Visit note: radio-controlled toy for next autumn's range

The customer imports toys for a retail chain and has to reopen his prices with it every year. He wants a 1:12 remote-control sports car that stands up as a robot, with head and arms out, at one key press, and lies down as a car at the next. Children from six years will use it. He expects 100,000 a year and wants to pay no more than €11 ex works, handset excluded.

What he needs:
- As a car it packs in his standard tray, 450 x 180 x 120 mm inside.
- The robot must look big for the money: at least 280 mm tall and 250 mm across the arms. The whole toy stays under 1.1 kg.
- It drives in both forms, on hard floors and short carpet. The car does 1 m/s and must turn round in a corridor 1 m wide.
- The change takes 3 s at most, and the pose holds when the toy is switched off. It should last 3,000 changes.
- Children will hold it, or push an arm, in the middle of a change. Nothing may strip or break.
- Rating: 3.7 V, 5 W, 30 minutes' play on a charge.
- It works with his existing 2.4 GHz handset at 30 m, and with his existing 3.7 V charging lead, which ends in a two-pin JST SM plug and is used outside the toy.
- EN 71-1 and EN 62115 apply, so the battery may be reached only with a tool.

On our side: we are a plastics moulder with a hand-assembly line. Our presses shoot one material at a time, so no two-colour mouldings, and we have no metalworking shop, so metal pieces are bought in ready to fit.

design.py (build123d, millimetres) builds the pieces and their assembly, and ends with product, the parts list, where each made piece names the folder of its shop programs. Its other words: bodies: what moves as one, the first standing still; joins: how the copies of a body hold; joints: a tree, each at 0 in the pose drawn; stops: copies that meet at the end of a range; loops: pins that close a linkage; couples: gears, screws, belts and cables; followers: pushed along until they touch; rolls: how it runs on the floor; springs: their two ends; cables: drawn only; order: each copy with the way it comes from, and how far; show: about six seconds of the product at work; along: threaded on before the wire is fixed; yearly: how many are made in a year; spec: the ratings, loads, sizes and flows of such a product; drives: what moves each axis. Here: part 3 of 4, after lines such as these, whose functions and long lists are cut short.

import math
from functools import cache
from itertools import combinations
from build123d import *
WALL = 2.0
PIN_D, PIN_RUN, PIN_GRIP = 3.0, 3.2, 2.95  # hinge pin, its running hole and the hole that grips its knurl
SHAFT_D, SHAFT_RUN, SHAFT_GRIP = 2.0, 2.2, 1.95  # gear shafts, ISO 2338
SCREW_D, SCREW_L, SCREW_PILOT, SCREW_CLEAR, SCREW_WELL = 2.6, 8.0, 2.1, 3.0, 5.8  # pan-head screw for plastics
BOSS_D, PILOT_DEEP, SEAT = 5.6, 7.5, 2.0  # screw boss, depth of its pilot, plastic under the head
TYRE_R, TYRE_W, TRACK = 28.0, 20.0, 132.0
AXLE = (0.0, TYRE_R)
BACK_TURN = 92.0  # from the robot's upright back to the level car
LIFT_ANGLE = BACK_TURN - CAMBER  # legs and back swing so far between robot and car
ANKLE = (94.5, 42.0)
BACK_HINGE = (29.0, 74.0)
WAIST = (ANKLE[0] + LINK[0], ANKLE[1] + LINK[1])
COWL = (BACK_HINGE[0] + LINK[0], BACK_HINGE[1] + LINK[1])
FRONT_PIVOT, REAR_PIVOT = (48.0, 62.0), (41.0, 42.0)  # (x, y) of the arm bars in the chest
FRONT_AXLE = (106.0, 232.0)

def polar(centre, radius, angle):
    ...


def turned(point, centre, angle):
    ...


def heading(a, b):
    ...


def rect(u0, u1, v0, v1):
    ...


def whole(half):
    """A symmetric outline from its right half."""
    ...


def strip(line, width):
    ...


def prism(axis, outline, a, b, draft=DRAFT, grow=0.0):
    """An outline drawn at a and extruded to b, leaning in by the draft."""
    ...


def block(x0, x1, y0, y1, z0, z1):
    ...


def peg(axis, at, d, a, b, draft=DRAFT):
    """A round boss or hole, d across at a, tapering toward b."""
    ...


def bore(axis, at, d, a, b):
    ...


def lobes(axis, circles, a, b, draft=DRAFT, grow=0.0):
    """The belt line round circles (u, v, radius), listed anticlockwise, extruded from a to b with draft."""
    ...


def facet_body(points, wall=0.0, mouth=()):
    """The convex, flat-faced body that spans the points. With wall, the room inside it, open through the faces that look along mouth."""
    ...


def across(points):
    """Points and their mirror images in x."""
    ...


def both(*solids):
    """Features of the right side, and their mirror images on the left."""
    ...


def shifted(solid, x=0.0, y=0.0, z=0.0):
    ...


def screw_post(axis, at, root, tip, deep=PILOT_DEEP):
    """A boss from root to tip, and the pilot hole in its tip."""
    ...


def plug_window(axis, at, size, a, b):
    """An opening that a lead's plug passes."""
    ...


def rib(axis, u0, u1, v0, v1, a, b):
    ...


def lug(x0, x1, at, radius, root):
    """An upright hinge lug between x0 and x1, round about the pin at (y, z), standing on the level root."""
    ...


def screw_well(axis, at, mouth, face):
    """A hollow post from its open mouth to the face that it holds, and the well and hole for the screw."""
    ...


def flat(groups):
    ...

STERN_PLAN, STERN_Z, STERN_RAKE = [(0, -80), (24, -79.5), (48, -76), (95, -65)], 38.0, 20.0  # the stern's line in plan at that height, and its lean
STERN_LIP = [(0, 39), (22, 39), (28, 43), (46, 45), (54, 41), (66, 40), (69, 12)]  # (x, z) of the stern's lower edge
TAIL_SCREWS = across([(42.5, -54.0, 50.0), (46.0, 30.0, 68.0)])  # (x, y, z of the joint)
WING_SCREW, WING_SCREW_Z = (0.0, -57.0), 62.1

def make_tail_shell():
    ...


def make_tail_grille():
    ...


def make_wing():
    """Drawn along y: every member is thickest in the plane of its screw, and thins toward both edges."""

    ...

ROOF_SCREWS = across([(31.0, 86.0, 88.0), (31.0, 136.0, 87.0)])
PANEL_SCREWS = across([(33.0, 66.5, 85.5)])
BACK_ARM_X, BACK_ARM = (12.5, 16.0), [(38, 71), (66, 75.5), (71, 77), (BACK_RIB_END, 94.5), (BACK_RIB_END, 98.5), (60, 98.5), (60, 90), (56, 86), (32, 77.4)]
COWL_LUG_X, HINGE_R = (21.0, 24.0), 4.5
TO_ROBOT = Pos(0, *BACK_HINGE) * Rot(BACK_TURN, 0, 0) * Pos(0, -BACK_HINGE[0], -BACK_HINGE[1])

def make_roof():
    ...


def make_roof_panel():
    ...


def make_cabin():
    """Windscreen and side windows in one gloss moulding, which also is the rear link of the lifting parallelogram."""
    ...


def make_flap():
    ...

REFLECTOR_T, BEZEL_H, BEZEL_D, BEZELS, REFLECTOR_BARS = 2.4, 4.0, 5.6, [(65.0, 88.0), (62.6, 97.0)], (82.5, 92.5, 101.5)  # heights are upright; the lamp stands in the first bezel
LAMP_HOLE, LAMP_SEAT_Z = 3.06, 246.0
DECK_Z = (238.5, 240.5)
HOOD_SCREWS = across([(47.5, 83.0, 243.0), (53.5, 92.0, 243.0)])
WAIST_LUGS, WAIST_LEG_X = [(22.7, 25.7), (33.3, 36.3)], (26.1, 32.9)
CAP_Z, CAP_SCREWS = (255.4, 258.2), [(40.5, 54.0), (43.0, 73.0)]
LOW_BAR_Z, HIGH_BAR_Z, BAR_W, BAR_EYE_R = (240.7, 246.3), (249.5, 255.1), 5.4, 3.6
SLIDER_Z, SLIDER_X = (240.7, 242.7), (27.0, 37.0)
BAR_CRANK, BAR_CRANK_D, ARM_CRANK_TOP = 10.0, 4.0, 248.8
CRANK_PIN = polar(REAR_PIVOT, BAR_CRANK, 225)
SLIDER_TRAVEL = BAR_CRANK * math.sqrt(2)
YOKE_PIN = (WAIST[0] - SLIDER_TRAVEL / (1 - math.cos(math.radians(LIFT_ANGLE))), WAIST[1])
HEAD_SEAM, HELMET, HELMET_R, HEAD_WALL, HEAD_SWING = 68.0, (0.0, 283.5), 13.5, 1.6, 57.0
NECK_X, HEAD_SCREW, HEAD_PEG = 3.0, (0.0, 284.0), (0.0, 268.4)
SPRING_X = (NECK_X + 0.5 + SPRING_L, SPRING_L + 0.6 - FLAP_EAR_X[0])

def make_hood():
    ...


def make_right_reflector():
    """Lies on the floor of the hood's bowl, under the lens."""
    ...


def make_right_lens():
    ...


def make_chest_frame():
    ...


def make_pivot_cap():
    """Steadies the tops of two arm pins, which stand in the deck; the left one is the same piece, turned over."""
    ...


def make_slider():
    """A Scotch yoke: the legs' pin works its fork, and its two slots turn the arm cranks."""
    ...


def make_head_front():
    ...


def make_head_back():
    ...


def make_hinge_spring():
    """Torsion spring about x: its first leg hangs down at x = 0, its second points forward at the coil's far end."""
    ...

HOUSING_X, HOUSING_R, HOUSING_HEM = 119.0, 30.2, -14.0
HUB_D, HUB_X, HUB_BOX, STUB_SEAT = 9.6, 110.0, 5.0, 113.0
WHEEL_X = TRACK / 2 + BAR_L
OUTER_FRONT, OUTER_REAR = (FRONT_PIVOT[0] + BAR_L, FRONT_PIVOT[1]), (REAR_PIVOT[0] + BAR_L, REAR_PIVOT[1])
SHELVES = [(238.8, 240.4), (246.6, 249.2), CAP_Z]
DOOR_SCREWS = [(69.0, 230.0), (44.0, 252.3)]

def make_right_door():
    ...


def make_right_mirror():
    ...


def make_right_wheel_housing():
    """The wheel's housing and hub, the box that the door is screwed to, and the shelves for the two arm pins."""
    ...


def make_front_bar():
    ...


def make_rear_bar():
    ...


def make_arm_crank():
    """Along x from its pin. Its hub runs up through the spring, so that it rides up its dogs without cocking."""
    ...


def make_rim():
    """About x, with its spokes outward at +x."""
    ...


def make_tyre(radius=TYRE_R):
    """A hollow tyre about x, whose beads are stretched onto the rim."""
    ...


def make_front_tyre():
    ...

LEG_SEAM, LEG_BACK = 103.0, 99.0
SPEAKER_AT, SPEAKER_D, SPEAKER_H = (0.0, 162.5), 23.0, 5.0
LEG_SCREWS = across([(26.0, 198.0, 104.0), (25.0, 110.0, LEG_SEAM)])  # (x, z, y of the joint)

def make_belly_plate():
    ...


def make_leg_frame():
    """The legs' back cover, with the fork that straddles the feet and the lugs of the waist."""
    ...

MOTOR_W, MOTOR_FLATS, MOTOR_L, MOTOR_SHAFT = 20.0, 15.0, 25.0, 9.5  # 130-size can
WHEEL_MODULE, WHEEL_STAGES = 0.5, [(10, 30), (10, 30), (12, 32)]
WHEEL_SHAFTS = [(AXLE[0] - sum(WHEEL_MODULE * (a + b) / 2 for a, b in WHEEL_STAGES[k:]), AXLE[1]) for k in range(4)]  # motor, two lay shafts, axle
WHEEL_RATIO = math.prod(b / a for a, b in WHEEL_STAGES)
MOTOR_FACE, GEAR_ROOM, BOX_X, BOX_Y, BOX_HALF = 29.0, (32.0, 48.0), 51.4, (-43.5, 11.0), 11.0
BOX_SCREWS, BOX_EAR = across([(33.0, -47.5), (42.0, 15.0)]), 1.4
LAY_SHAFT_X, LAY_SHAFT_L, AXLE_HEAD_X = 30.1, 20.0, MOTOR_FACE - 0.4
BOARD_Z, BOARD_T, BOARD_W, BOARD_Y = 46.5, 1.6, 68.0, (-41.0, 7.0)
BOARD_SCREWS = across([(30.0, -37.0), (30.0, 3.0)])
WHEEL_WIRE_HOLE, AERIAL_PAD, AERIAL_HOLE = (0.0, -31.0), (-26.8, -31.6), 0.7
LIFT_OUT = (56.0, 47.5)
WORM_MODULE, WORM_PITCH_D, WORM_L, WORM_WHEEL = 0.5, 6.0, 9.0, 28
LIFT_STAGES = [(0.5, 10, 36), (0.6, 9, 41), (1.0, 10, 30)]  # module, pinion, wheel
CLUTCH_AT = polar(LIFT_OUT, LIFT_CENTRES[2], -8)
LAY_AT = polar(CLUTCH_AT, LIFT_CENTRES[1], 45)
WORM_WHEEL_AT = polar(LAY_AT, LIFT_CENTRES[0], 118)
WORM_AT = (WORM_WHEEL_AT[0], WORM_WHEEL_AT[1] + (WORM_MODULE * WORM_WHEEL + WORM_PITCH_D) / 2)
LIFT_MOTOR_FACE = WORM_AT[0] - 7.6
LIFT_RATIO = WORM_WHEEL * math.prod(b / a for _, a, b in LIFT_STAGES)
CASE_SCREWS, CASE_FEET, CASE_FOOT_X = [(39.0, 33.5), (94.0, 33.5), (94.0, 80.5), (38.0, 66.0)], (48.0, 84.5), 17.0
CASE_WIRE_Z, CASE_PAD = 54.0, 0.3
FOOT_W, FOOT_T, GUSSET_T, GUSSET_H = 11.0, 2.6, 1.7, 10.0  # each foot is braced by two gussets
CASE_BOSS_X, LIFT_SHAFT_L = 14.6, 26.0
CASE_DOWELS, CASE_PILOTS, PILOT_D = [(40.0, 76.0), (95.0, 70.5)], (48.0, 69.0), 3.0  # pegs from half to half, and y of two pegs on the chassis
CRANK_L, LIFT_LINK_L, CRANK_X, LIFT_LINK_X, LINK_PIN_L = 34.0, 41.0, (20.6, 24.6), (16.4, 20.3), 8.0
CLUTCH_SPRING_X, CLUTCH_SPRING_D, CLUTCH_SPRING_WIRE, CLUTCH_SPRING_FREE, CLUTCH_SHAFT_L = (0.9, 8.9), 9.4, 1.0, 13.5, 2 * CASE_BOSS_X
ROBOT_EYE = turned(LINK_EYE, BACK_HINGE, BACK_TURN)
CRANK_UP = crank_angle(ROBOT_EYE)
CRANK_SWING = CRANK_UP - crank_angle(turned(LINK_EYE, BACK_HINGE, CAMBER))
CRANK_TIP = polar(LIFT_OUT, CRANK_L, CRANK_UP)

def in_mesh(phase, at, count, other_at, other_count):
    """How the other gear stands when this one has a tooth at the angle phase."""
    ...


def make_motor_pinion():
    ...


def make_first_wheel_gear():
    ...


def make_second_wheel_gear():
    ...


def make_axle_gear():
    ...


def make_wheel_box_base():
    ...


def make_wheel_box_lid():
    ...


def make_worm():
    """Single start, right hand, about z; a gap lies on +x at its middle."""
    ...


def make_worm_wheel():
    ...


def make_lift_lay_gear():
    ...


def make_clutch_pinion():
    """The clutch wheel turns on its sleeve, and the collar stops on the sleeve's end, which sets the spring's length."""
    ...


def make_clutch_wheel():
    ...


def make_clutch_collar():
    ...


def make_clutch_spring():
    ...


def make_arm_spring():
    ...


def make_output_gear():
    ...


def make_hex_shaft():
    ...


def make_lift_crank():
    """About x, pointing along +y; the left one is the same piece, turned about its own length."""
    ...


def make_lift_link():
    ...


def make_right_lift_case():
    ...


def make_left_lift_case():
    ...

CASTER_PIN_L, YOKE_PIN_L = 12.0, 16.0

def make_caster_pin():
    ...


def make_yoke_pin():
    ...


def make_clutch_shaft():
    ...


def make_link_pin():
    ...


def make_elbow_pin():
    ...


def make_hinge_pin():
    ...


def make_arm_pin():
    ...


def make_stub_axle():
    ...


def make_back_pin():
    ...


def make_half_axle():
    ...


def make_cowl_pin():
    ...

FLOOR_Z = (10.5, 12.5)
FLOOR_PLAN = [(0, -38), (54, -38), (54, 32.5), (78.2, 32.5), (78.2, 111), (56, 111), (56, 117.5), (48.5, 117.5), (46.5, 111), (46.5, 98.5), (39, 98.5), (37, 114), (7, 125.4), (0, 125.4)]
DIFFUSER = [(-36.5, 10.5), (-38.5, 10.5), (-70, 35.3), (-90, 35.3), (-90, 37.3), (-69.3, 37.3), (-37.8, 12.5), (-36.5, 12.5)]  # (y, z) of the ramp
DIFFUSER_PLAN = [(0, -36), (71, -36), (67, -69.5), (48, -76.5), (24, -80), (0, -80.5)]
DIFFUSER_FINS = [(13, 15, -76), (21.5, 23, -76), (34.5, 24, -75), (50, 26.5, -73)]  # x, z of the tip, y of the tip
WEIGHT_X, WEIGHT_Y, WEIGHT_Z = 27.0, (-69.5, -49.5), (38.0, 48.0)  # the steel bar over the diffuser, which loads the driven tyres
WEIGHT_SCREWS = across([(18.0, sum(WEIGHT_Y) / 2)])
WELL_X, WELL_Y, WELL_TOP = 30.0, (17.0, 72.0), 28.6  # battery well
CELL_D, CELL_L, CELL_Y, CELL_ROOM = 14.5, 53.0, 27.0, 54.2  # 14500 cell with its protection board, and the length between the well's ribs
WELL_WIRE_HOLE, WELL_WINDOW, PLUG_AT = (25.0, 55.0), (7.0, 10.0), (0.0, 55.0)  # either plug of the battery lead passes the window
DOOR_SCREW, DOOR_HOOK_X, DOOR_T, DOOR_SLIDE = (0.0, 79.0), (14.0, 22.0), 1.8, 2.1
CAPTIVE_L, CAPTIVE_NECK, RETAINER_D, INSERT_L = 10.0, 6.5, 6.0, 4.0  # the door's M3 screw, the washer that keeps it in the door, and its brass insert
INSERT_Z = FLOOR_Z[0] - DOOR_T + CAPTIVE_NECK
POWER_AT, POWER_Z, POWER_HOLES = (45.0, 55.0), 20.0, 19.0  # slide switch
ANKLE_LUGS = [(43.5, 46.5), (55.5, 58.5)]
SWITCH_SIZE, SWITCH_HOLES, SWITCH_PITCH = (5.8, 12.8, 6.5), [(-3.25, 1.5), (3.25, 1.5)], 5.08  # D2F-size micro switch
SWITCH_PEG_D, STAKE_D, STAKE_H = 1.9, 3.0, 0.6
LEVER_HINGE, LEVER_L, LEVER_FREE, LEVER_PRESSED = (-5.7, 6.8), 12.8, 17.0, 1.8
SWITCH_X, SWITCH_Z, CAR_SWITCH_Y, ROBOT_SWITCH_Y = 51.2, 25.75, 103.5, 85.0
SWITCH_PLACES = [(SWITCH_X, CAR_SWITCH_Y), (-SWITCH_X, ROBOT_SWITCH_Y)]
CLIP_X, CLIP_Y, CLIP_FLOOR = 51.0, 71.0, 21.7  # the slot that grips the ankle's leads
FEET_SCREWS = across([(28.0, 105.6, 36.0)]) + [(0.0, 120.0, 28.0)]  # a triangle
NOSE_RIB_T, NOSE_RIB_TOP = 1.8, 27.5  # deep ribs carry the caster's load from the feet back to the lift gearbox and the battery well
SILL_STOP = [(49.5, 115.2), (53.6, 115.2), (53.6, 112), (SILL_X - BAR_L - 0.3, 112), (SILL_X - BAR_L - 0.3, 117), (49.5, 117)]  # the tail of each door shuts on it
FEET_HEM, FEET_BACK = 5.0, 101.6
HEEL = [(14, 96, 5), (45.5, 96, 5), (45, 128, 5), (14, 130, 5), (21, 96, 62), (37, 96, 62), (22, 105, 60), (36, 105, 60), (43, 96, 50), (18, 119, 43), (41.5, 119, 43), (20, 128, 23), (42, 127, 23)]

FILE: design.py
TOE = [(15, 112, 5), (45.3, 112, 5), (43, 162, 5), (40, 166, 5), (31, 166, 5), (27, 162, 5), (22, 116, 23.5), (42, 116, 23.5), (25, 134, 22), (40, 134, 22), (31.5, 162, 17), (39, 162, 17), (42, 162, 13), (28.5, 162, 13)]
FOOT_PLATES = [[(30, 159), (26.5, 139), (38.5, 139), (38, 159)], [(25.5, 137), (25.5, 131), (39.5, 131), (39.5, 137)], [(24, 127.5), (29, 119), (35, 119), (39, 127)]]
GROIN = [(19, 96, 5), (17, 131, 5), (11, 96, 57), (11, 106, 55), (17, 96, 48), (16.5, 118, 40), (10, 124, 36), (14.5, 129.5, 27)]
INSTEP = [(10, 90, 0), (24, 90, 0), (10, 127, 0), (24, 127, 0), (11, 90, 29), (23, 90, 29), (11, 119, 29), (23, 119, 29), (11, 125.5, 19), (23, 125.5, 19)]
GROIN_PLATE = [(0, 106.5), (10, 106.5), (6, 111), (8.6, 123.5), (0, 123.5)]
CASTER, CASTER_TRAIL, ROLLER_R, ROLLER_W = (0.0, 153.0), 12.0, 6.5, 7.0
TONGUE_Z, PIVOT_HEAD_Z = (17.0, 26.5), 25.5
PIVOT_D, PIVOT_SHOULDER, PIVOT_THREAD, THRUST_D = 3.2, 10.5, 6.0, 4.9  # the caster swivels on the plain shoulder of its screw, and bears on a small collar
ROLLER_AT = (CASTER[1] - CASTER_TRAIL, ROLLER_R)


def ankle_hole():
    return bore("x", ANKLE, PIN_GRIP, ANKLE_LUGS[0][0] - 1, ANKLE_LUGS[1][1] + 1)

def make_chassis():
    low, top = FLOOR_Z
    y0, y1 = WELL_Y
    ramp = prism("x", DIFFUSER, -75, 75, 0)
    under = prism("x", [(-30, 0), (-30, 11), (-38, 11), (-69.5, 36), (-95, 36), (-95, 0)], -75, 75, 0)
    above = prism("x", [(-30, 90), (-30, 11), (-38, 11), (-69.5, 36), (-95, 36), (-95, 90)], -75, 75, 0)
    fins = [prism("x", [(-40, z), (y, z), (y - 2, 37), (-40, 37)], 0, 60, 0) & rib("z", x - 1.1, x + 1.1, -85, -30, 37, z - 1) for x, z, y in DIFFUSER_FINS]
    pod = facet_body(across([(2.2, -79, 36.5), (2.2, -45, 36.5), (1.4, -75, 21), (1.4, -48, 19)]))
    plan = whole(STERN_PLAN + [(95, 200)])
    lip = (prism("z", plan, 36, 46, 1, -2.4) - prism("z", plan, 47, 35, 1, -4.2)) & prism("y", whole([(x, z - 0.3) for x, z in STERN_LIP[:-1]] + [(66, 36.5), (0, 36.5)]), -95, -55, 0)
    wells, well_holes = zip(*(screw_well("z", (x, y), low, z) for x, y, z in TAIL_SCREWS + FEET_SCREWS))
    posts, pilots = zip(*[screw_post("z", at, low + 0.5, AXLE[1] - BOX_EAR, 8) for at in BOX_SCREWS], *[screw_post("z", (x, CASE_FEET[1]), low + 0.5, WELL_TOP + CASE_PAD, 8) for x in (CASE_FOOT_X, -CASE_FOOT_X)],
                        *[screw_post("z", (POWER_AT[0], POWER_AT[1] + way * POWER_HOLES / 2), low + 0.5, POWER_Z, 8) for way in (1, -1)],
                        *[screw_post("z", at, low + 0.5, WEIGHT_Z[0]) for at in WEIGHT_SCREWS])
    case_feet, beside = across([(CASE_FOOT_X, CASE_FEET[0])]), CELL_D / 2 + 0.3
    side, middle = FEET_SCREWS[0][:2], FEET_SCREWS[2][:2]
    brace = (CASE_FOOT_X, CASE_FEET[1])
    lines = [[(side[0], y1 + 1), side], [side, middle], [(CASE_FOOT_X, y1 + 1), brace], [brace, middle], [brace, (side[0], brace[1])]]
    lines += [[(-x, y) for x, y in line] for line in lines] + [across([side])]
    nose_ribs = [prism("z", strip(line, NOSE_RIB_T), top - 0.5, NOSE_RIB_TOP, 0.6) for line in lines]
    stays = [prism("z", strip(line, NOSE_RIB_T), 20, WEIGHT_Z[0] - 0.1, 0.6) for line in [WEIGHT_SCREWS, *([(x, y - 9), (x, y + 9)] for x, y in WEIGHT_SCREWS)]]  # they brace the posts of the tail weight
    slid = (DOOR_SCREW[0], DOOR_SCREW[1] + DOOR_SLIDE)
    screw_room = [(*DOOR_SCREW, RETAINER_D / 2 + 0.3), (*slid, RETAINER_D / 2 + 0.3)]
    seats = [rib("z", x - 2.4, x + 2.4, y + way * 3.8 - 0.7, y + way * 3.8 + 0.7, top - 0.5, top + 2) for x, y in SWITCH_PLACES for way in (1, -1)]
    clip = rib("z", CLIP_X - 4.5, CLIP_X + 4.5, CLIP_Y - 0.1, CLIP_Y + 1.7, top - 0.5, 28) - prism("z", rect(CLIP_X - 1.05, CLIP_X + 1.05, 60, 80), CLIP_FLOOR, 29, -0.6)
    with BuildPart() as well:
        add(prism("z", rect(-WELL_X, WELL_X, y0, y1), low - 0.1, WELL_TOP - 1.8))
        add([peg("z", at, BOSS_D, WELL_TOP, WELL_TOP - 7.5) for at in case_feet], mode=Mode.SUBTRACT)
        add([rib("z", -12, 12, CELL_Y + beside, CELL_Y + beside + 1.4, WELL_TOP, low + 3), *both(rib("z", 10.6, 12, y0 - 1, CELL_Y - beside, WELL_TOP, low + 3))], mode=Mode.SUBTRACT)
        add(both(rib("z", CELL_ROOM / 2, WELL_X + 1, CELL_Y - 0.7, CELL_Y + 0.7, WELL_TOP, low + 3)), mode=Mode.SUBTRACT)
    with BuildPart() as chassis:
        add([prism("z", whole(FLOOR_PLAN), low, top, 0), ramp & prism("z", whole(DIFFUSER_PLAN), 5, 40, 0), lip, *(fin & under for fin in [*both(*fins), pod])])
        add([prism("z", rect(-WELL_X - 1.8, WELL_X + 1.8, y0 - 1.8, y1 + 1.8), low + 0.1, WELL_TOP), *(post & above if post.center().Y < -40 else post for post in wells + posts)])
        add([*both(*(lug(*x, ANKLE, HINGE_R + 0.5, top - 0.5) for x in ANKLE_LUGS)), *seats, *both(clip, prism("z", SILL_STOP, top - 0.5, 25, 0.6))])
        add([lobes("z", screw_room, low + 0.1, INSERT_Z + 1.6, 1, 1.6), peg("z", DOOR_SCREW, 8, INSERT_Z, INSERT_Z + INSERT_L + 3), *nose_ribs])
        add([*both(rib("z", 35, 36.6, 20, 96, top - 0.5, 19), *(rib("z", 36, 62, y, y + 1.6, top - 0.5, 17) for y in (38, 71))), *(stay & above for stay in stays)])
        add([well.part, *flat(well_holes), *pilots, *both(ankle_hole()), lobes("z", screw_room, low - 0.1, INSERT_Z), bore("z", DOOR_SCREW, 4, low, INSERT_Z + INSERT_L + 1.2), plug_window("z", WELL_WIRE_HOLE, WELL_WINDOW, 25, 30), *(bore("z", at, SCREW_CLEAR, 9, 13) for at in SWITCH_PLACES)], mode=Mode.SUBTRACT)
        add([*(bore("z", at, BOSS_D, WELL_TOP - 1, WELL_TOP + CASE_PAD) for at in case_feet), *(peg("z", (0, y), PILOT_D + 0.1, WELL_TOP - 0.5, WELL_TOP + 2, 4) for y in CASE_PILOTS)])
        add([peg("z", at, SCREW_PILOT, WELL_TOP + 0.5, WELL_TOP - 8, 0.6) for at in case_feet], mode=Mode.SUBTRACT)
        add([*both(block(DOOR_HOOK_X[0] - 0.3, DOOR_HOOK_X[1] + 0.3, 9.8, 14.2, 9, 14)), block(POWER_AT[0] - 2.4, POWER_AT[0] + 2.4, POWER_AT[1] - 4.5, POWER_AT[1] + 4.5, 9, 14)], mode=Mode.SUBTRACT)
    return chassis.part


def make_tail_weight():
    """A length of flat steel bar, 20 x 10, with stepped holes for its screws."""
    low, top = WEIGHT_Z
    with BuildPart() as weight:
        add(block(-WEIGHT_X, WEIGHT_X, *WEIGHT_Y, low, top))
        add([bore("z", at, d, a, top + 0.1) for at in WEIGHT_SCREWS for d, a in ((SCREW_CLEAR, low - 0.1), (SCREW_WELL, low + SEAT))], mode=Mode.SUBTRACT)
    return weight.part


def switch_holder(tip_d):
    """Two pegs for a micro switch, whose base is z = 0, and a boss for the screw from under the floor. Staking spreads the pegs' tips to STAKE_D."""
    (w, l, _), floor = SWITCH_SIZE, FLOOR_Z[1] - SWITCH_Z
    with BuildPart() as holder:
        add([prism("x", rect(-l / 2, l / 2, floor, 4), -w / 2, -w / 2 - 1.3, 0), prism("x", rect(-2.9, 2.9, floor, -5.2), -w / 2, w / 2, 0.5)])
        add(flat([bore("x", at, SWITCH_PEG_D, -w / 2, w / 2), bore("x", at, tip_d, w / 2, w / 2 + STAKE_H * (STAKE_D / tip_d) ** 2)] for at in SWITCH_HOLES))
        add(peg("z", (0, 0), SCREW_PILOT, floor - 0.2, floor + 6.8, 0.6), mode=Mode.SUBTRACT)
    return holder.part


def make_switch_holder():
    return switch_holder(STAKE_D)


def make_battery_door():
    low, top = FLOOR_Z
    x0, x1 = DOOR_HOOK_X
    hook = [prism("z", rect(x0, x1, 10.1, 11.9), low - 0.5, top + 1.6), prism("z", rect(x0 + 0.2, x1 - 0.2, 8.2, 11), top + 0.15, top + 1.6)]
    with BuildPart() as door:
        add(prism("z", whole([(0, 10), (WELL_X + 2, 10), (WELL_X + 2, WELL_Y[1] + 2), (7, WELL_Y[1] + 2), (4.5, DOOR_SCREW[1] + 6), (0, DOOR_SCREW[1] + 6)]), low - DOOR_T, low))
        add(both(*hook, rib("z", 16, 17.4, CELL_Y - 5, CELL_Y + 5, low - 0.5, WELL_TOP - 2 - CELL_D)))
        add(bore("z", DOOR_SCREW, 3.3, 5, 12), mode=Mode.SUBTRACT)
    return door.part


def make_feet():
    forms = [across(GROIN), *([(way * x, y, z) for x, y, z in points] for points in (HEEL, TOE) for way in (1, -1))]
    body = facet_body(forms[0]).fuse(*map(facet_body, forms[1:]))
    posts, pilots = zip(*(screw_post("z", (x, y), z + 25, z, deep) for (x, y, z), deep in zip(FEET_SCREWS, (12, 12, 7))))
    x, y = CASTER
    tongue = [(x, y, 5.8), (-11, 127, 2), (11, 127, 2)]
    with BuildPart() as room:
        add([*(facet_body(points, WALL, [(0, 0, -1), (0, -1, 0)]) for points in forms), *both(facet_body(INSTEP)), prism("z", rect(-13, 13, 120, 134), FEET_HEM - 1, TONGUE_Z[0])])
        add(posts, mode=Mode.SUBTRACT)
    with BuildPart() as feet:
        add([body, *(prism("z", plan, 12, 64, 0.3) & shifted(body, z=0.9) for plan in [whole(GROIN_PLATE), *FOOT_PLATES, *([(-u, v) for u, v in plan] for plan in FOOT_PLATES)])])
        add(lobes("z", tongue, *TONGUE_Z))
        add(both((lobes("z", tongue, TONGUE_Z[1] + 0.1, TONGUE_Z[0] + WALL, 1, -1.8) & prism("z", rect(0.8, 20, 131.5, y - 6), 28, 18, 1))), mode=Mode.SUBTRACT)
        add([room.part, prism("z", rect(-50, 50, 90, FEET_BACK), 0, 70, -0.6), *pilots, bore("z", CASTER, PIVOT_D + 0.15, 15, 28), peg("z", CASTER, 8.2, TONGUE_Z[1] + 0.1, PIVOT_HEAD_Z - 0.3)], mode=Mode.SUBTRACT)
    return feet.part


def make_caster_fork():
    y, top, seat = CASTER[1], TONGUE_Z[0], PIVOT_HEAD_Z - PIVOT_SHOULDER
    under_deck, half = top - 3, ROLLER_W / 2 + 2.6
    plan = [(0, ROLLER_AT[0] - 4.8), (half, ROLLER_AT[0] - 4.8), (half, y), (2.6, y + 4), (0, y + 4)]
    cheek = lobes("x", [(*ROLLER_AT, 4.2), (y - 4.2, top - 6, 3.6), (y - 4, top - 3, 3.6), (ROLLER_AT[0] - 1, top - 3, 3.6)], 0, 8, 0) & rib("z", ROLLER_W / 2 + 0.3, half, 130, 165, top - 1, 2)
    with BuildPart() as fork:
        add([prism("z", whole(plan), under_deck, top - 0.6), *both(cheek - block(0, 9, 130, 165, under_deck + 0.1, 25)), peg("z", CASTER, THRUST_D, top - 1, top), peg("z", CASTER, BOSS_D, under_deck + 0.1, seat - PIVOT_THREAD - 2.2)])
        add([bore("z", CASTER, PIVOT_D + 0.02, seat, top + 1), peg("z", CASTER, SCREW_PILOT, seat + 0.1, seat - PIVOT_THREAD - 0.8, 0.6), bore("x", ROLLER_AT, SHAFT_GRIP, -8, 8)], mode=Mode.SUBTRACT)
    return fork.part


def make_caster_roller():
    with BuildPart() as roller:
        add([peg("x", (0, 0), 2 * ROLLER_R, 0, way * ROLLER_W / 2, 3) for way in (1, -1)])
        add([peg("x", (0, 0), 9, way * (ROLLER_W / 2 + 0.1), way, 3) - peg("x", (0, 0), 5.2, way, way * ROLLER_W, 3) for way in (1, -1)], mode=Mode.SUBTRACT)
        add(bore("x", (0, 0), SHAFT_RUN, -5, 5), mode=Mode.SUBTRACT)
    return roller.part


def make_board():
    with BuildPart() as board:
        with BuildSketch():
            with Locations((0, sum(BOARD_Y) / 2)):
                RectangleRounded(BOARD_W, BOARD_Y[1] - BOARD_Y[0], 2)
            with Locations(BOARD_SCREWS):
                Circle(SCREW_CLEAR / 2, mode=Mode.SUBTRACT)
            with Locations(AERIAL_PAD):
                Circle(AERIAL_HOLE / 2, mode=Mode.SUBTRACT)
        extrude(amount=BOARD_T)
    return board.part


def cross_head_screw(profile):
    """Turned from its half section (r, z), with a cross recess in the head."""
    with BuildPart() as screw:
        with BuildSketch(Plane.XZ):
            Polygon(*profile, align=None)
        revolve(axis=Axis.Z)
        with BuildSketch(Plane.XY.offset(profile[-1][1])):
            Rectangle(2.6, 0.6)
            Rectangle(0.6, 2.6)
        extrude(amount=-1.1, mode=Mode.SUBTRACT)
    return screw.part


def make_screw():
    return cross_head_screw([(0, -SCREW_L), (0.25, -SCREW_L), (SCREW_D / 2, 2.08 - SCREW_L), (SCREW_D / 2, 0), (2.45, 0), (2.45, 1.25), (1.65, 2.16), (0, 2.16)])


def make_caster_screw():
    tip, r = -PIVOT_SHOULDER - PIVOT_THREAD, PIVOT_D / 2
    return cross_head_screw([(0, tip), (0.8, tip), (SCREW_D / 2, tip + 0.8), (SCREW_D / 2, -PIVOT_SHOULDER), (r, -PIVOT_SHOULDER), (r, 0), (3.5, 0), (3.5, 0.6), (2.4, 0.6), (1.8, 1.7), (0, 1.7)])


def make_captive_screw():
    return cross_head_screw([(0, -CAPTIVE_L), (1.15, -CAPTIVE_L), (1.5, 0.35 - CAPTIVE_L), (1.5, -CAPTIVE_NECK), (1.1, -CAPTIVE_NECK), (1.1, 0), (2.8, 0), (2.8, 1.1), (1.6, 2.4), (0, 2.4)])


def make_retainer():
    with BuildPart() as washer:
        Cylinder(RETAINER_D / 2, 0.5, align=(Align.CENTER, Align.CENTER, Align.MIN))
        Hole(1.07)
    return washer.part


def make_insert():
    with BuildPart() as insert:
        Cylinder(2, INSERT_L, align=(Align.CENTER, Align.CENTER, Align.MAX))
        Hole(1.5)
    return insert.part


def dowel(d, length):
    with BuildPart() as pin:
        Cylinder(d / 2, length, align=(Align.CENTER, Align.CENTER, Align.MIN))
        chamfer(pin.edges().filter_by(GeomType.CIRCLE), d / 10)
    return pin.part


def make_motor():
    """130 size: the shaft leaves the face z = 0 along +z."""
    with BuildPart() as can:
        add([bore("z", (0, 0), MOTOR_W, 0, -MOTOR_L) & block(-11, 11, -MOTOR_FLATS / 2, MOTOR_FLATS / 2, -30, 1), bore("z", (0, 0), 6, 0, 1.6), bore("z", (0, 0), 10, -MOTOR_L, -MOTOR_L - 2)])
        add([bore("z", (0, 0), SHAFT_D + 0.06, 2, -24), bore("z", (0, 0), 13.4, -4, -18)], mode=Mode.SUBTRACT)
    return can.part


def make_motor_shaft():
    with BuildPart() as shaft:
        add([bore("z", (0, 0), SHAFT_D, -23.9, MOTOR_SHAFT), bore("z", (0, 0), 13, -4.1, -17.9)])
    return shaft.part


def make_cell():
    with BuildPart() as cell:
        Cylinder(CELL_D / 2, CELL_L, rotation=(0, 90, 0))
        chamfer(cell.edges().filter_by(GeomType.CIRCLE), 0.4)
    return cell.part


def make_battery_plug():
    with BuildPart() as plug:
        add([block(-10, 2, -4, 4, -6, 0), block(2, 10, -3.2, 3.2, -5.2, 0)])
    return plug.part


def make_limit_switch():
    """Its common terminal lies under the lever's hinge, the one that closes in the middle."""
    w, l, h = SWITCH_SIZE
    with BuildPart() as body:
        add([block(-w / 2, w / 2, -l / 2, l / 2, 0, h), *(block(-0.45, 0.45, k * SWITCH_PITCH - 0.2, k * SWITCH_PITCH + 0.2, -3.5, 0) for k in (-1, 0, 1))])
        add([bore("x", at, 2, -w, w) for at in SWITCH_HOLES], mode=Mode.SUBTRACT)
    return body.part


def make_switch_lever():
    with BuildPart() as lever:
        add([bore("x", (0, 0), 0.6, -1.5, 1.5), block(-1.5, 1.5, 0, LEVER_L, -0.15, 0.15)])
    return lever.part


def make_power_switch():
    with BuildPart() as body:
        add([block(-3.7, 3.7, -11.7, 11.7, 0, 0.5), block(-3.7, 3.7, -6.4, 6.4, 0, 7), *(block(-0.9, 0.9, y - 0.2, y + 0.2, 7, 10.5) for y in (-4, 0, 4))])
        add([block(-1.85, 1.85, -3.6, 3.6, 0, 3), *(bore("z", (0, way * POWER_HOLES / 2), 2.8, -1, 1) for way in (1, -1))], mode=Mode.SUBTRACT)
    return body.part


def make_power_knob():
    with BuildPart() as knob:
        add(block(-1.8, 1.8, 0, 3.6, -10.5, 2.95))
    return knob.part


def make_speaker():
    with BuildPart() as speaker:
        add([bore("y", (0, 0), SPEAKER_D, 0, SPEAKER_H), bore("y", (0, 0), 14, SPEAKER_H, SPEAKER_H + 2.5)])
        add(peg("y", (0, 0), SPEAKER_D - 3, 0, 2, 60), mode=Mode.SUBTRACT)
    return speaker.part


def make_aerial():
    """A quarter wave of stiff insulated wire; its stripped end stands in the board."""
    with BuildPart() as aerial:
        with BuildLine(Plane.YZ):
            FilletPolyline((0, 0), (0, 10), (22, 10), radius=3)
        with BuildSketch():
            Circle(0.55)
        sweep()
        with BuildSketch():
            Circle(0.32)
        extrude(amount=-BOARD_T - 1)
    return aerial.part


def make_lamp():
    with BuildPart() as lamp:
        add([bore("z", (0, 0), 3.8, 0, 1), bore("z", (0, 0), 3, 1, 3.66), shifted(Solid.make_sphere(1.5), z=3.66), block(-1.5, 1.5, -0.25, 0.25, -4, 0)])
    return lamp.part


# ---------------------------------------------------------------- places
UP, DOWN, RIGHT, LEFT, FORE, AFT = (0, 0, 1), (0, 0, -1), (1, 0, 0), (-1, 0, 0), (0, 1, 0), (0, -1, 0)
OTHER_SIDE = Pos(0, 0, AXLE[1]) * Rot(0, 180, 0) * Pos(0, 0, -AXLE[1])  # the left wheel drive is the right one turned over
SIDES = (Location(), OTHER_SIDE)
AXLE_GEAR_PHASE = 0.0
SECOND_PHASE = in_mesh(AXLE_GEAR_PHASE, AXLE, WHEEL_STAGES[2][1], WHEEL_SHAFTS[2], WHEEL_STAGES[2][0])
FIRST_PHASE = in_mesh(SECOND_PHASE, WHEEL_SHAFTS[2], WHEEL_STAGES[1][1], WHEEL_SHAFTS[1], WHEEL_STAGES[1][0])
PINION_PHASE = in_mesh(FIRST_PHASE, WHEEL_SHAFTS[1], WHEEL_STAGES[0][1], WHEEL_SHAFTS[0], WHEEL_STAGES[0][0])
CLUTCH_PHASE = in_mesh(CRANK_UP, LIFT_OUT, LIFT_STAGES[2][2], CLUTCH_AT, LIFT_STAGES[2][1])
LAY_PHASE = in_mesh(CLUTCH_PHASE, CLUTCH_AT, LIFT_STAGES[1][2], LAY_AT, LIFT_STAGES[1][1])
WORM_WHEEL_PHASE = in_mesh(LAY_PHASE, LAY_AT, LIFT_STAGES[0][2], WORM_WHEEL_AT, LIFT_STAGES[0][1])
WORM_PHASE = (WORM_WHEEL_PHASE - 90) * WORM_WHEEL
SWITCHES = [Pos(*at, SWITCH_Z) * Rot(0, 0, turn) for at, turn in zip(SWITCH_PLACES, (0, 180))]  # car, robot
CELL_Z = WELL_TOP - 1.9 - CELL_D / 2


def on_shaft(at, phase=0.0, x=0.0):
    return Pos(x, *at) * Rot(phase, 0, 0)


def aimed(at, head):
    """For a screw, pin or motor whose +z points along head."""
    return Plane(at, z_dir=head).location


def cross_pins(x, at):
    """A pair of pins that go in from both sides, their heads bearing at x."""
    return [aimed((way * x, *at), (way, 0, 0)) for way in (1, -1)]


def on_back(x, y, z):
    return (x, *turned((y, z), BACK_HINGE, BACK_TURN))


BACK_INWARD = (0, *polar((0, 0), 1, BACK_TURN - 90))
SCREWS = {  # where each head bears, and the way it faces
    "wheel box": [((x, y, AXLE[1] + BOX_EAR), UP) for x, y in BOX_SCREWS],
    "board": [((x, y, BOARD_Z + BOARD_T), UP) for x, y in BOARD_SCREWS],
    "lift case": [((SEAT, *at), RIGHT) for at in CASE_SCREWS],
    "lift feet": [((x, y, WELL_TOP + CASE_PAD + FOOT_T), UP) for x, y in across([(CASE_FOOT_X, y) for y in CASE_FEET])],
    "power switch": [((POWER_AT[0], POWER_AT[1] + way * POWER_HOLES / 2, POWER_Z + 0.5), UP) for way in (1, -1)],
    "switch holders": [((*at, FLOOR_Z[0]), DOWN) for at in SWITCH_PLACES],
    "feet": [((x, y, z - SEAT), DOWN) for x, y, z in FEET_SCREWS],
    "tail": [((x, y, z - SEAT), DOWN) for x, y, z in TAIL_SCREWS],
    "tail weight": [((x, y, WEIGHT_Z[0] + SEAT), UP) for x, y in WEIGHT_SCREWS],
    "wing": [((*WING_SCREW, WING_SCREW_Z), DOWN)],
    "legs": [((x, y - SEAT, z), AFT) for x, z, y in LEG_SCREWS],
    "roof": [(on_back(x, y, z - SEAT), BACK_INWARD) for x, y, z in ROOF_SCREWS + PANEL_SCREWS],
    "caps": [((x, y, CAP_Z[1]), UP) for x, y in across(CAP_SCREWS)],
    "hood": [((x, y, z - SEAT), DOWN) for x, y, z in HOOD_SCREWS],
    "head": [((HEAD_SCREW[0], HEAD_SEAM - SEAT, HEAD_SCREW[1]), AFT)],
    "right door": [((HOUSING_X, *at), LEFT) for at in DOOR_SCREWS],
    "left door": [((-HOUSING_X, *at), RIGHT) for at in DOOR_SCREWS],
}

if __name__ == "__main__":
    screw, rim, tyre, front_tyre, motor, motor_shaft = make_screw(), make_rim(), make_tyre(), make_front_tyre(), make_motor(), make_motor_shaft()
    link_pin, short_pin, arm_pin, cap, front_bar, crank, lift_link = make_link_pin(), make_hinge_pin(), make_arm_pin(), make_pivot_cap(), make_front_bar(), make_lift_crank(), make_lift_link()
    pinion, first_gear, second_gear, axle_gear, half_axle, stub = make_motor_pinion(), make_first_wheel_gear(), make_second_wheel_gear(), make_axle_gear(), make_half_axle(), make_stub_axle()
    lay_shaft, lift_shaft, limit_switch, lever, hinge_spring = dowel(SHAFT_D, LAY_SHAFT_L), dowel(SHAFT_D, LIFT_SHAFT_L), make_limit_switch(), make_switch_lever(), make_hinge_spring()
    elbow_pin, door, mirror_, housing, rear_bar, lens = make_elbow_pin(), make_right_door(), make_right_mirror(), make_right_wheel_housing(), make_rear_bar(), make_right_lens()
    holder, arm_crank, arm_spring, reflector, lamp = make_switch_holder(), make_arm_crank(), make_arm_spring(), make_right_reflector(), make_lamp()
    motors = [side * Plane((MOTOR_FACE, *WHEEL_SHAFTS[0]), x_dir=FORE, z_dir=RIGHT).location for side in SIDES] + [Plane((0, LIFT_MOTOR_FACE, WORM_AT[1]), x_dir=RIGHT, z_dir=FORE).location]
    wheels = [Pos(way * x, *at) * Rot(0, 90 - 90 * way, 0) for x, at in ((TRACK / 2, AXLE), (WHEEL_X, FRONT_AXLE)) for way in (1, -1)]
    assembly = Compound(children=[
        make_chassis(),  # Chassis-1
        make_battery_door(),  # Battery door-1
        make_feet(),  # Feet-1
        make_tail_shell(),  # Tail shell-1
        make_tail_grille(),  # Tail grille-1
        make_wing(),  # Wing-1
        make_tail_weight(),  # Tail weight-1
        make_caster_fork(),  # Caster fork-1
        on_shaft(ROLLER_AT) * make_caster_roller(),  # Caster roller-1
        aimed((-CASTER_PIN_L / 2, *ROLLER_AT), RIGHT) * make_caster_pin(),  # Caster pin-1
        Pos(*CASTER, PIVOT_HEAD_Z) * make_caster_screw(),  # Caster screw-1
        aimed((*DOOR_SCREW, FLOOR_Z[0] - DOOR_T), DOWN) * make_captive_screw(),  # Battery door screw-1
        Pos(*DOOR_SCREW, FLOOR_Z[0]) * make_retainer(),  # Retaining washer-1
        aimed((*DOOR_SCREW, INSERT_Z), DOWN) * make_insert(),  # Threaded insert-1
        make_wheel_box_base(),  # Wheel gearbox base-1
        make_wheel_box_lid(),  # Wheel gearbox lid-1
        *[place * motor for place in motors],  # Motor
        *[place * motor_shaft for place in motors],  # Motor shaft
        *[side * on_shaft(WHEEL_SHAFTS[0], PINION_PHASE) * pinion for side in SIDES],  # Motor pinion
        *[side * on_shaft(WHEEL_SHAFTS[1], FIRST_PHASE) * first_gear for side in SIDES],  # First wheel gear
        *[side * on_shaft(WHEEL_SHAFTS[2], SECOND_PHASE) * second_gear for side in SIDES],  # Second wheel gear
        *[side * on_shaft(AXLE, AXLE_GEAR_PHASE) * axle_gear for side in SIDES],  # Axle gear
        *[side * aimed((LAY_SHAFT_X, *at), RIGHT) * lay_shaft for side in SIDES for at in WHEEL_SHAFTS[1:3]],  # Lay shaft
        *[side * aimed((AXLE_HEAD_X, *AXLE), LEFT) * half_axle for side in SIDES],  # Half axle
        *[place * rim for place in wheels],  # Rim
        *[place * tyre for place in wheels[:2]],  # Tyre
        *[place * front_tyre for place in wheels[2:]],  # Front tyre
        make_right_lift_case(),  # Right lift case-1
        make_left_lift_case(),  # Left lift case-1
        Plane((0, *WORM_AT), x_dir=DOWN, z_dir=FORE).location * Rot(0, 0, WORM_PHASE) * make_worm(),  # Worm-1
        on_shaft(WORM_WHEEL_AT, WORM_WHEEL_PHASE) * make_worm_wheel(),  # Worm wheel-1
        on_shaft(LAY_AT, LAY_PHASE) * make_lift_lay_gear(),  # Lift lay gear-1
        *[aimed((-LIFT_SHAFT_L / 2, *at), RIGHT) * lift_shaft for at in (WORM_WHEEL_AT, LAY_AT)],  # Lift shaft
        aimed((-CLUTCH_SHAFT_L / 2, *CLUTCH_AT), RIGHT) * make_clutch_shaft(),  # Clutch shaft-1
        on_shaft(CLUTCH_AT, CLUTCH_PHASE) * make_clutch_pinion(),  # Clutch pinion-1
        on_shaft(CLUTCH_AT, CLUTCH_PHASE) * make_clutch_wheel(),  # Clutch wheel-1
        aimed((CLUTCH_SPRING_X[0], *CLUTCH_AT), RIGHT) * make_clutch_spring(),  # Clutch spring-1
        on_shaft(CLUTCH_AT) * make_clutch_collar(),  # Clutch collar-1
        on_shaft(LIFT_OUT, CRANK_UP) * make_output_gear(),  # Output gear-1
        on_shaft(LIFT_OUT, CRANK_UP) * make_hex_shaft(),  # Hexagon shaft-1
        *[on_shaft(LIFT_OUT, CRANK_UP) * Rot(0, turn, 0) * crank for turn in (0, 180)],  # Lift crank
        *[on_shaft(CRANK_TIP, heading(CRANK_TIP, ROBOT_EYE), way * sum(LIFT_LINK_X) / 2) * lift_link for way in (1, -1)],  # Lift link
        *[aimed((way * (CRANK_X[1] - LINK_PIN_L - 0.4), *CRANK_TIP), (-way, 0, 0)) * link_pin for way in (1, -1)],  # Link pin
        *[place * link_pin for place in cross_pins(LIFT_LINK_X[1] + 0.2, ROBOT_EYE)],  # Link pin
        make_leg_frame(),  # Leg frame-1
        make_belly_plate(),  # Belly plate-1
        *[place * short_pin for place in cross_pins(ANKLE_LUGS[1][1] + 0.15, ANKLE) + cross_pins(WAIST_LUGS[1][1] + 0.05, WAIST)],  # Hinge pin
        aimed((-YOKE_PIN_L / 2, *YOKE_PIN), RIGHT) * make_yoke_pin(),  # Yoke pin-1
        TO_ROBOT * make_cabin(),  # Cabin-1
        TO_ROBOT * make_roof(),  # Roof-1
        TO_ROBOT * make_roof_panel(),  # Roof panel-1
        TO_ROBOT * make_flap(),  # Head flap-1

        aimed((BACK_ARM_X[1] + 0.05, *BACK_HINGE), RIGHT) * make_back_pin(),  # Back pin-1
        aimed((COWL_LUG_X[1] + 0.05, *COWL), RIGHT) * make_cowl_pin(),  # Cowl pin-1
        make_chest_frame(),  # Chest frame-1
        make_hood(),  # Hood-1
        lens,  # Right headlamp lens-1
        lens.mirror(Plane.YZ),  # Left headlamp lens-1
        reflector,  # Right headlamp reflector-1
        reflector.mirror(Plane.YZ),  # Left headlamp reflector-1
        *[Pos(*at, LAMP_SEAT_Z - 1) * lamp for at in across(BEZELS[:1])],  # Headlamp LED
        make_slider(),  # Slider-1
        *[Pos(0, 0, turn / 180 * sum(CAP_Z)) * Rot(0, turn, 0) * cap for turn in (0, 180)],  # Pivot cap
        make_head_front(),  # Head front-1
        make_head_back(),  # Head back-1
        *[Pos(x, *COWL) * hinge_spring for x in SPRING_X],  # Hinge spring
        *[Pos(x, y, 0) * Rot(0, 0, 0 if x > 0 else 180) * front_bar for x, y in across([FRONT_PIVOT])],  # Front bar
        *[Pos(x, y, 0) * Rot(0, 0, 0 if x > 0 else 180) * rear_bar for x, y in across([REAR_PIVOT])],  # Rear bar
        *[Pos(*at, 0) * Rot(0, 0, heading(at, tip)) * arm_crank for at, tip in zip(across([REAR_PIVOT]), across([CRANK_PIN]))],  # Arm crank
        *[Pos(*at, ARM_CRANK_TOP) * arm_spring for at in across([REAR_PIVOT])],  # Arm spring
        *[aimed((*at, DECK_Z[0]), DOWN) * arm_pin for at in across([FRONT_PIVOT, REAR_PIVOT])],  # Arm pin
        *[Pos(*at, CAP_Z[1]) * arm_pin for at in across([OUTER_FRONT])],  # Arm pin
        *[Pos(*at, SHELVES[1][1]) * elbow_pin for at in across([OUTER_REAR])],  # Elbow pin
        housing,  # Right wheel housing-1
        housing.mirror(Plane.YZ),  # Left wheel housing-1
        door,  # Right door-1
        door.mirror(Plane.YZ),  # Left door-1
        mirror_,  # Right mirror-1
        mirror_.mirror(Plane.YZ),  # Left mirror-1
        *[aimed((way * (STUB_SEAT - 0.1), *FRONT_AXLE), (-way, 0, 0)) * stub for way in (1, -1)],  # Stub axle
        Pos(0, 0, BOARD_Z) * make_board(),  # Receiver board-1
        Pos(*AERIAL_PAD, BOARD_Z + BOARD_T) * make_aerial(),  # Aerial-1
        Pos(0, CELL_Y, CELL_Z) * make_cell(),  # Battery-1
        Pos(*PLUG_AT, WELL_TOP - 1.8) * make_battery_plug(),  # Battery plug-1
        Pos(*POWER_AT, POWER_Z) * make_power_switch(),  # Power switch-1
        Pos(*POWER_AT, POWER_Z) * make_power_knob(),  # Power switch knob-1
        *[place * holder for place in SWITCHES],  # Switch holder
        *[place * limit_switch for place in SWITCHES],  # Limit switch
        *[place * on_shaft(LEVER_HINGE, angle) * lever for place, angle in zip(SWITCHES, (LEVER_FREE, LEVER_PRESSED))],  # Switch lever
        Pos(SPEAKER_AT[0], LEG_BACK + WALL, SPEAKER_AT[1]) * make_speaker(),  # Speaker-1
        *[aimed(at, head) * screw for group in SCREWS.values() for at, head in group],  # Screw
    ])

# ---------------------------------------------------------------- the product
TEAL, BLACK, WHITE, STEEL = "#1b93a3 paint", "#17181a plastic", "#eeeee8 plastic", "nickel"
POM, WIRE_STEEL = "acetal (POM)", "cold-heading steel C10C"
MADE = {
    ("ABS", TEAL): ["Tail shell", "Roof", "Roof panel", "Head flap", "Hood", "Right door", "Left door", "Right mirror", "Left mirror", "Belly plate"],
    ("ABS", BLACK): ["Chassis", "Battery door", "Feet", "Tail grille", "Wing", "Leg frame", "Cabin", "Chest frame", "Pivot cap", "Head back", "Switch holder",
                     "Right wheel housing", "Left wheel housing", "Wheel gearbox base", "Wheel gearbox lid", "Right lift case", "Left lift case"],
    ("ABS", "#939ca8 paint"): ["Head front"],
    ("ABS", "chrome"): ["Rim", "Right headlamp reflector", "Left headlamp reflector"],
    ("PS", "clear"): ["Right headlamp lens", "Left headlamp lens"],
    ("PA6", WHITE): ["Worm"],
    ("TPE", "black rubber"): ["Tyre", "Front tyre"],
    (POM, WHITE): ["Caster fork", "Caster roller", "Motor pinion", "First wheel gear", "Second wheel gear", "Axle gear", "Worm wheel", "Lift lay gear", "Clutch pinion", "Clutch wheel", "Clutch collar", "Output gear", "Slider", "Arm crank"],
    (POM, BLACK): ["Lift crank", "Lift link", "Front bar", "Rear bar"],
    (WIRE_STEEL, STEEL): ["Link pin", "Elbow pin", "Hinge pin", "Arm pin", "Stub axle", "Back pin", "Half axle", "Cowl pin", "Caster pin", "Clutch shaft", "Yoke pin"],
    ("free-cutting steel 11SMnPb30", "zinc steel"): ["Hexagon shaft"],
    ("steel S235JR", "zinc steel"): ["Tail weight"],
    ("stainless steel 304", "stainless steel"): ["Clutch spring", "Arm spring"],
    ("spring steel", "blackened steel"): ["Hinge spring"],
    ("FR4", "green"): ["Receiver board"],
}
MOTOR_RPM = 9600  # under its rated load of 1.5 mN m; on the cell and a bridge it stalls at 3.5 mN m
MOTOR_NAME = f"brushed DC motor 130 size, 3.7 V 2 W {MOTOR_RPM} rpm, with knurled shaft and 100 nF suppression capacitor"
LIMIT_NAME, POWER_NAME = "micro switch 12.8 x 5.8 x 6.5, 30 V 1 A, sprung hinge lever", "slide switch 23 x 7.4, 12 V 3 A, with detent"
pieces = {name: {"folder": name.lower().replace(" ", "_"), "material": material, "finish": finish} for (material, finish), names in MADE.items() for name in names}
for name in ("Head flap", "Right door", "Left door"):
    pieces[name]["inside"] = BLACK
pieces["Hinge spring"]["flexible"] = True
pieces["Switch holder"]["set"] = True
pieces.update({
    "Screw": {"bought": "TAPPING 2.6x8"},
    "Caster screw": {"bought": "washer-head shoulder screw for plastics, 2.6 x 6, shoulder 3.2 x 10.5", "finish": "zinc steel", "material": "steel",
                     "threads": [{"male": True, "d": SCREW_D, "pitch": -1.0, "from": [0, 0, -PIVOT_SHOULDER], "to": [0, 0, -PIVOT_SHOULDER - PIVOT_THREAD]}]},
    "Battery door screw": {"bought": "captive pan-head screw M3 x 10, neck 2.2", "finish": "zinc steel", "material": "steel",
                           "threads": [{"male": True, "d": 3, "pitch": 0.5, "from": [0, 0, -CAPTIVE_NECK], "to": [0, 0, -CAPTIVE_L]}]},
    "Retaining washer": {"bought": "push-on retaining washer for M3 captive screws, grips a neck of 2.2, 6 x 0.5", "finish": WHITE, "material": "PA6", "flexible": True},
    "Threaded insert": {"bought": "INSERT M3x4"},
    "Lay shaft": {"bought": "ISO2338 2x20"},
    "Lift shaft": {"bought": "ISO2338 2x26"},
    "Motor": {"bought": MOTOR_NAME, "finish": "zinc steel", "material": "steel", "grams": 12},
    "Motor shaft": {"bought": MOTOR_NAME, "finish": "steel", "material": "steel", "grams": 6},
    "Battery": {"bought": "Li-ion battery 14500, 3.7 V 0.8 Ah, with protection circuit, thermistor and lead", "finish": "#2a62c9 plastic", "grams": 21},
    "Battery plug": {"bought": "keyed 2-pin plug and socket, JST SM, 3 A", "finish": BLACK, "material": "PA6", "grams": 1.2},
    "Power switch": {"bought": POWER_NAME, "finish": "zinc steel", "grams": 2},
    "Power switch knob": {"bought": POWER_NAME, "finish": BLACK, "grams": 0.3},
    "Limit switch": {"bought": LIMIT_NAME, "finish": BLACK, "grams": 0.6},
    "Switch lever": {"bought": LIMIT_NAME, "finish": "stainless steel", "grams": 0.1},
    "Speaker": {"bought": "speaker 23 mm, 8 ohm 0.5 W", "finish": "zinc steel", "grams": 6},
    "Headlamp LED": {"bought": "LED 3"},
    "Aerial": {"bought": "wire aerial for 2.4 GHz, 31 mm, insulated solid copper", "finish": WHITE, "material": "copper", "grams": 0.1},
})


def screws(group):
    names = list(SCREWS)
    first = sum(len(SCREWS[name]) for name in names[:names.index(group)])
    return [f"Screw-{first + k + 1}" for k in range(len(SCREWS[group]))]


def copies(name, *numbers):
    return [f"{name}-{n}" for n in numbers]


def hinge(name, on, moves, at, axis, span=None, **more):
    return {"name": name, "type": "hinge", "on": on, "moves": moves, "at": list(at), "axis": list(axis), **({"range": span} if span else {}), **more}


def put(names, way=UP, travel=30, **more):
    return {"put": [names] if isinstance(names, str) else names, "from": list(way), "travel": travel, **more}


def group(name, *steps):
    return {"group": name, "steps": list(steps)}


bodies = {
    "base": ["Chassis-1"],
    "caster": ["Caster fork-1", "Caster pin-1", "Caster screw-1"],
    "caster roller": ["Caster roller-1"],
    "lift rotor": ["Motor shaft-3", "Worm-1"],
    "worm wheel": ["Worm wheel-1"],
    "lift lay gear": ["Lift lay gear-1"],
    "clutch": ["Clutch shaft-1", "Clutch pinion-1", "Clutch wheel-1", "Clutch spring-1", "Clutch collar-1"],
    "cranks": ["Output gear-1", "Hexagon shaft-1", *copies("Lift crank", 1, 2), *copies("Link pin", 1, 2)],
    "right lift link": ["Lift link-1"],
    "left lift link": ["Lift link-2"],
    "back": ["Cabin-1", "Roof-1", "Roof panel-1", "Back pin-1", "Cowl pin-1", *copies("Link pin", 3, 4), *screws("roof")],
    "legs": ["Leg frame-1", "Belly plate-1", "Yoke pin-1", "Speaker-1", *screws("legs")],
    "chest": ["Chest frame-1", "Hood-1", "Right headlamp lens-1", "Left headlamp lens-1", "Right headlamp reflector-1", "Left headlamp reflector-1", *copies("Headlamp LED", 1, 2),
              *copies("Pivot cap", 1, 2), *copies("Hinge pin", 3, 4), *copies("Arm pin", 1, 2, 3, 4), *copies("Hinge spring", 1, 2), *screws("caps"), *screws("hood")],  # the hinge springs' front legs go with head and flap
    "slider": ["Slider-1"],
    "head": ["Head front-1", "Head back-1", *screws("head")],
    "flap": ["Head flap-1"],
    "car switch": ["Switch lever-1"],
    "robot switch": ["Switch lever-2"],
    "power knob": ["Power switch knob-1"],
}
joints = [
    hinge("lift", "base", "cranks", (0, *LIFT_OUT), RIGHT, [-CRANK_SWING, 0]),
    hinge("clutch", "base", "clutch", (0, *CLUTCH_AT), RIGHT),
    hinge("lift lay gear", "base", "lift lay gear", (0, *LAY_AT), RIGHT),
    hinge("worm wheel", "base", "worm wheel", (0, *WORM_WHEEL_AT), RIGHT),
    hinge("lift rotor", "base", "lift rotor", (0, *WORM_AT), FORE),
    hinge("back", "base", "back", (0, *BACK_HINGE), RIGHT, [-LIFT_ANGLE, 0]),
    hinge("ankle", "base", "legs", (0, *ANKLE), RIGHT, [-LIFT_ANGLE, 0]),
    hinge("waist", "legs", "chest", (0, *WAIST), RIGHT, [0, LIFT_ANGLE]),
    {"name": "slider", "type": "slide", "on": "chest", "moves": "slider", "at": [0, YOKE_PIN[0], SLIDER_Z[0]], "axis": list(FORE), "range": [0, round(SLIDER_TRAVEL, 2)]},
    hinge("flap", "chest", "flap", (0, *COWL), RIGHT, [-LIFT_ANGLE, 0]),
    hinge("head", "chest", "head", (0, *COWL), RIGHT, [-HEAD_SWING, 0]),
    hinge("caster swivel", "base", "caster", (*CASTER, TONGUE_Z[0]), UP),
    hinge("caster roller", "caster", "caster roller", (0, *ROLLER_AT), LEFT),
    hinge("car switch", "base", "car switch", (SWITCH_X, CAR_SWITCH_Y + LEVER_HINGE[0], SWITCH_Z + LEVER_HINGE[1]), RIGHT, [-LEVER_FREE, 0]),
    hinge("robot switch", "base", "robot switch", (-SWITCH_X, ROBOT_SWITCH_Y - LEVER_HINGE[0], SWITCH_Z + LEVER_HINGE[1]), LEFT, [-LEVER_PRESSED, LEVER_FREE - LEVER_PRESSED]),
    {"name": "power switch", "type": "slide", "on": "base", "moves": "power knob", "at": [*POWER_AT, POWER_Z], "axis": list(FORE), "range": [-3.6, 0], "holds_by": ["Power switch-1", "Power switch knob-1"]},
]
loops = [
    {"between": ["back", "chest"], "at": [0, *COWL], "axis": list(RIGHT)},
    {"between": ["slider", "legs"], "type": "slot", "at": [0, *YOKE_PIN], "axis": list(RIGHT), "along": list(UP)},
]
couples = [
    {"follows": "clutch", "drive": "lift", "ratio": -LIFT_STAGES[2][2] / LIFT_STAGES[2][1], "between": ["Clutch pinion-1", "Output gear-1"]},
    {"follows": "lift lay gear", "drive": "clutch", "ratio": -LIFT_STAGES[1][2] / LIFT_STAGES[1][1], "between": ["Lift lay gear-1", "Clutch wheel-1"]},
    {"follows": "worm wheel", "drive": "lift lay gear", "ratio": -LIFT_STAGES[0][2] / LIFT_STAGES[0][1], "between": ["Worm wheel-1", "Lift lay gear-1"]},
    {"follows": "lift rotor", "drive": "worm wheel", "ratio": WORM_WHEEL, "between": ["Worm-1", "Worm wheel-1"]},
]
joins = [
    ["Tail grille-1", "Tail shell-1", "glue"], *([copy, "Hood-1", "glue"] for copy in ("Right headlamp lens-1", "Left headlamp lens-1", "Right headlamp reflector-1", "Left headlamp reflector-1", *copies("Headlamp LED", 1, 2))),
    ["Switch holder-1", "Limit switch-1", "stake"], ["Switch holder-2", "Limit switch-2", "stake"], ["Speaker-1", "Leg frame-1", "glue"], ["Aerial-1", "Receiver board-1", "solder"],
    ["Caster pin-1", "Caster fork-1", "press"], ["Worm-1", "Motor shaft-3", "press"], ["Clutch pinion-1", "Clutch shaft-1", "press"], ["Clutch collar-1", "Clutch shaft-1", "press"],
    ["Back pin-1", "Cabin-1", "press"], ["Cowl pin-1", "Cabin-1", "press"], ["Yoke pin-1", "Leg frame-1", "press"], ["Threaded insert-1", "Chassis-1", "press"], ["Retaining washer-1", "Battery door screw-1", "press"],
]
drives = [{"joint": "lift", "by": ["Motor-3", "Motor shaft-3"], "rated": 0.68, "peak": 1.1, "speed": round(MOTOR_RPM * 6 / LIFT_RATIO)}]  # the greased train passes a third of the motor's work; the peak is where the clutch jumps
for n, side, way in ((1, "right", 1), (2, "left", -1)):
    Side = side.capitalize()
    bodies.update({
        f"{side} wheel": [f"Half axle-{n}", f"Axle gear-{n}", f"Rim-{n}", f"Tyre-{n}"],
        f"{side} second gear": [f"Second wheel gear-{n}"],
        f"{side} first gear": [f"First wheel gear-{n}"],
        f"{side} rotor": [f"Motor shaft-{n}", f"Motor pinion-{n}"],
        f"{side} front bar": [f"Front bar-{n}"],
        f"{side} rear bar": [f"Rear bar-{n}", f"Arm crank-{n}", f"Arm spring-{n}"],
        f"{side} arm": [f"{Side} door-1", f"{Side} wheel housing-1", f"{Side} mirror-1", f"Arm pin-{n + 4}", f"Elbow pin-{n}", *screws(f"{side} door")],
        f"{side} front wheel": [f"Stub axle-{n}", f"Rim-{n + 2}", f"Front tyre-{n}"],
    })
    train = [f"{side} rotor", f"{side} first gear", f"{side} second gear", f"{side} wheel"]
    gears = [f"Motor pinion-{n}", f"First wheel gear-{n}", f"Second wheel gear-{n}", f"Axle gear-{n}"]
    joints += [hinge(name, "base", name, (way * 40, *at), LEFT) for name, at in zip(train, WHEEL_SHAFTS)] + [
        hinge(f"{side} lift link", "cranks", f"{side} lift link", (way * sum(LIFT_LINK_X) / 2, *CRANK_TIP), RIGHT),
        hinge(f"{side} shoulder", "chest", f"{side} rear bar", (way * REAR_PIVOT[0], REAR_PIVOT[1], LOW_BAR_Z[1]), (0, 0, way), [-90, 0]),
        hinge(f"{side} front bar", "chest", f"{side} front bar", (way * FRONT_PIVOT[0], FRONT_PIVOT[1], HIGH_BAR_Z[0] + 2), (0, 0, way), [-90, 0]),
        hinge(f"{side} elbow", f"{side} rear bar", f"{side} arm", (way * OUTER_REAR[0], OUTER_REAR[1], LOW_BAR_Z[0] + 2), (0, 0, way), [0, 90]),
        hinge(f"{side} front wheel", f"{side} arm", f"{side} front wheel", (way * HOUSING_X, *FRONT_AXLE), LEFT),
    ]
    loops += [
        {"between": [f"{side} lift link", "back"], "at": [way * sum(LIFT_LINK_X) / 2, *ROBOT_EYE], "axis": list(RIGHT)},
        {"between": ["slider", f"{side} rear bar"], "type": "slot", "at": [way * CRANK_PIN[0], CRANK_PIN[1], sum(SLIDER_Z) / 2], "axis": list(UP), "along": list(RIGHT)},
        {"between": [f"{side} front bar", f"{side} arm"], "at": [way * OUTER_FRONT[0], OUTER_FRONT[1], sum(HIGH_BAR_Z) / 2], "axis": list(UP)},
    ]
    couples += [{"follows": train[k], "drive": train[k + 1], "ratio": -wheel / small, "between": gears[k:k + 2]} for k, (small, wheel) in reversed(list(enumerate(WHEEL_STAGES)))]
    drives.append({"joint": f"{side} wheel", "by": [f"Motor-{n}", f"Motor shaft-{n}"], "rated": 0.03, "peak": 0.07, "speed": round(MOTOR_RPM * 6 / WHEEL_RATIO)})
    joins += [[a, b, "press"] for a, b in [
        (f"Motor pinion-{n}", f"Motor shaft-{n}"), (f"Axle gear-{n}", f"Half axle-{n}"), (f"Rim-{n}", f"Half axle-{n}"), (f"Rim-{n + 2}", f"Stub axle-{n}"), (f"Tyre-{n}", f"Rim-{n}"), (f"Front tyre-{n}", f"Rim-{n + 2}"),
        (f"Lift crank-{n}", "Hexagon shaft-1"), (f"Link pin-{n}", f"Lift crank-{n}"), (f"Link pin-{n + 2}", "Cabin-1"), (f"Hinge pin-{n}", "Chassis-1"), (f"Hinge pin-{n + 2}", "Chest frame-1"),
        (f"Arm pin-{2 * n - 1}", "Chest frame-1"), (f"Arm pin-{2 * n}", "Chest frame-1"), (f"Arm pin-{n + 4}", f"{Side} wheel housing-1"), (f"Elbow pin-{n}", f"{Side} wheel housing-1")]] + [[f"{Side} mirror-1", f"{Side} door-1", "glue"]]
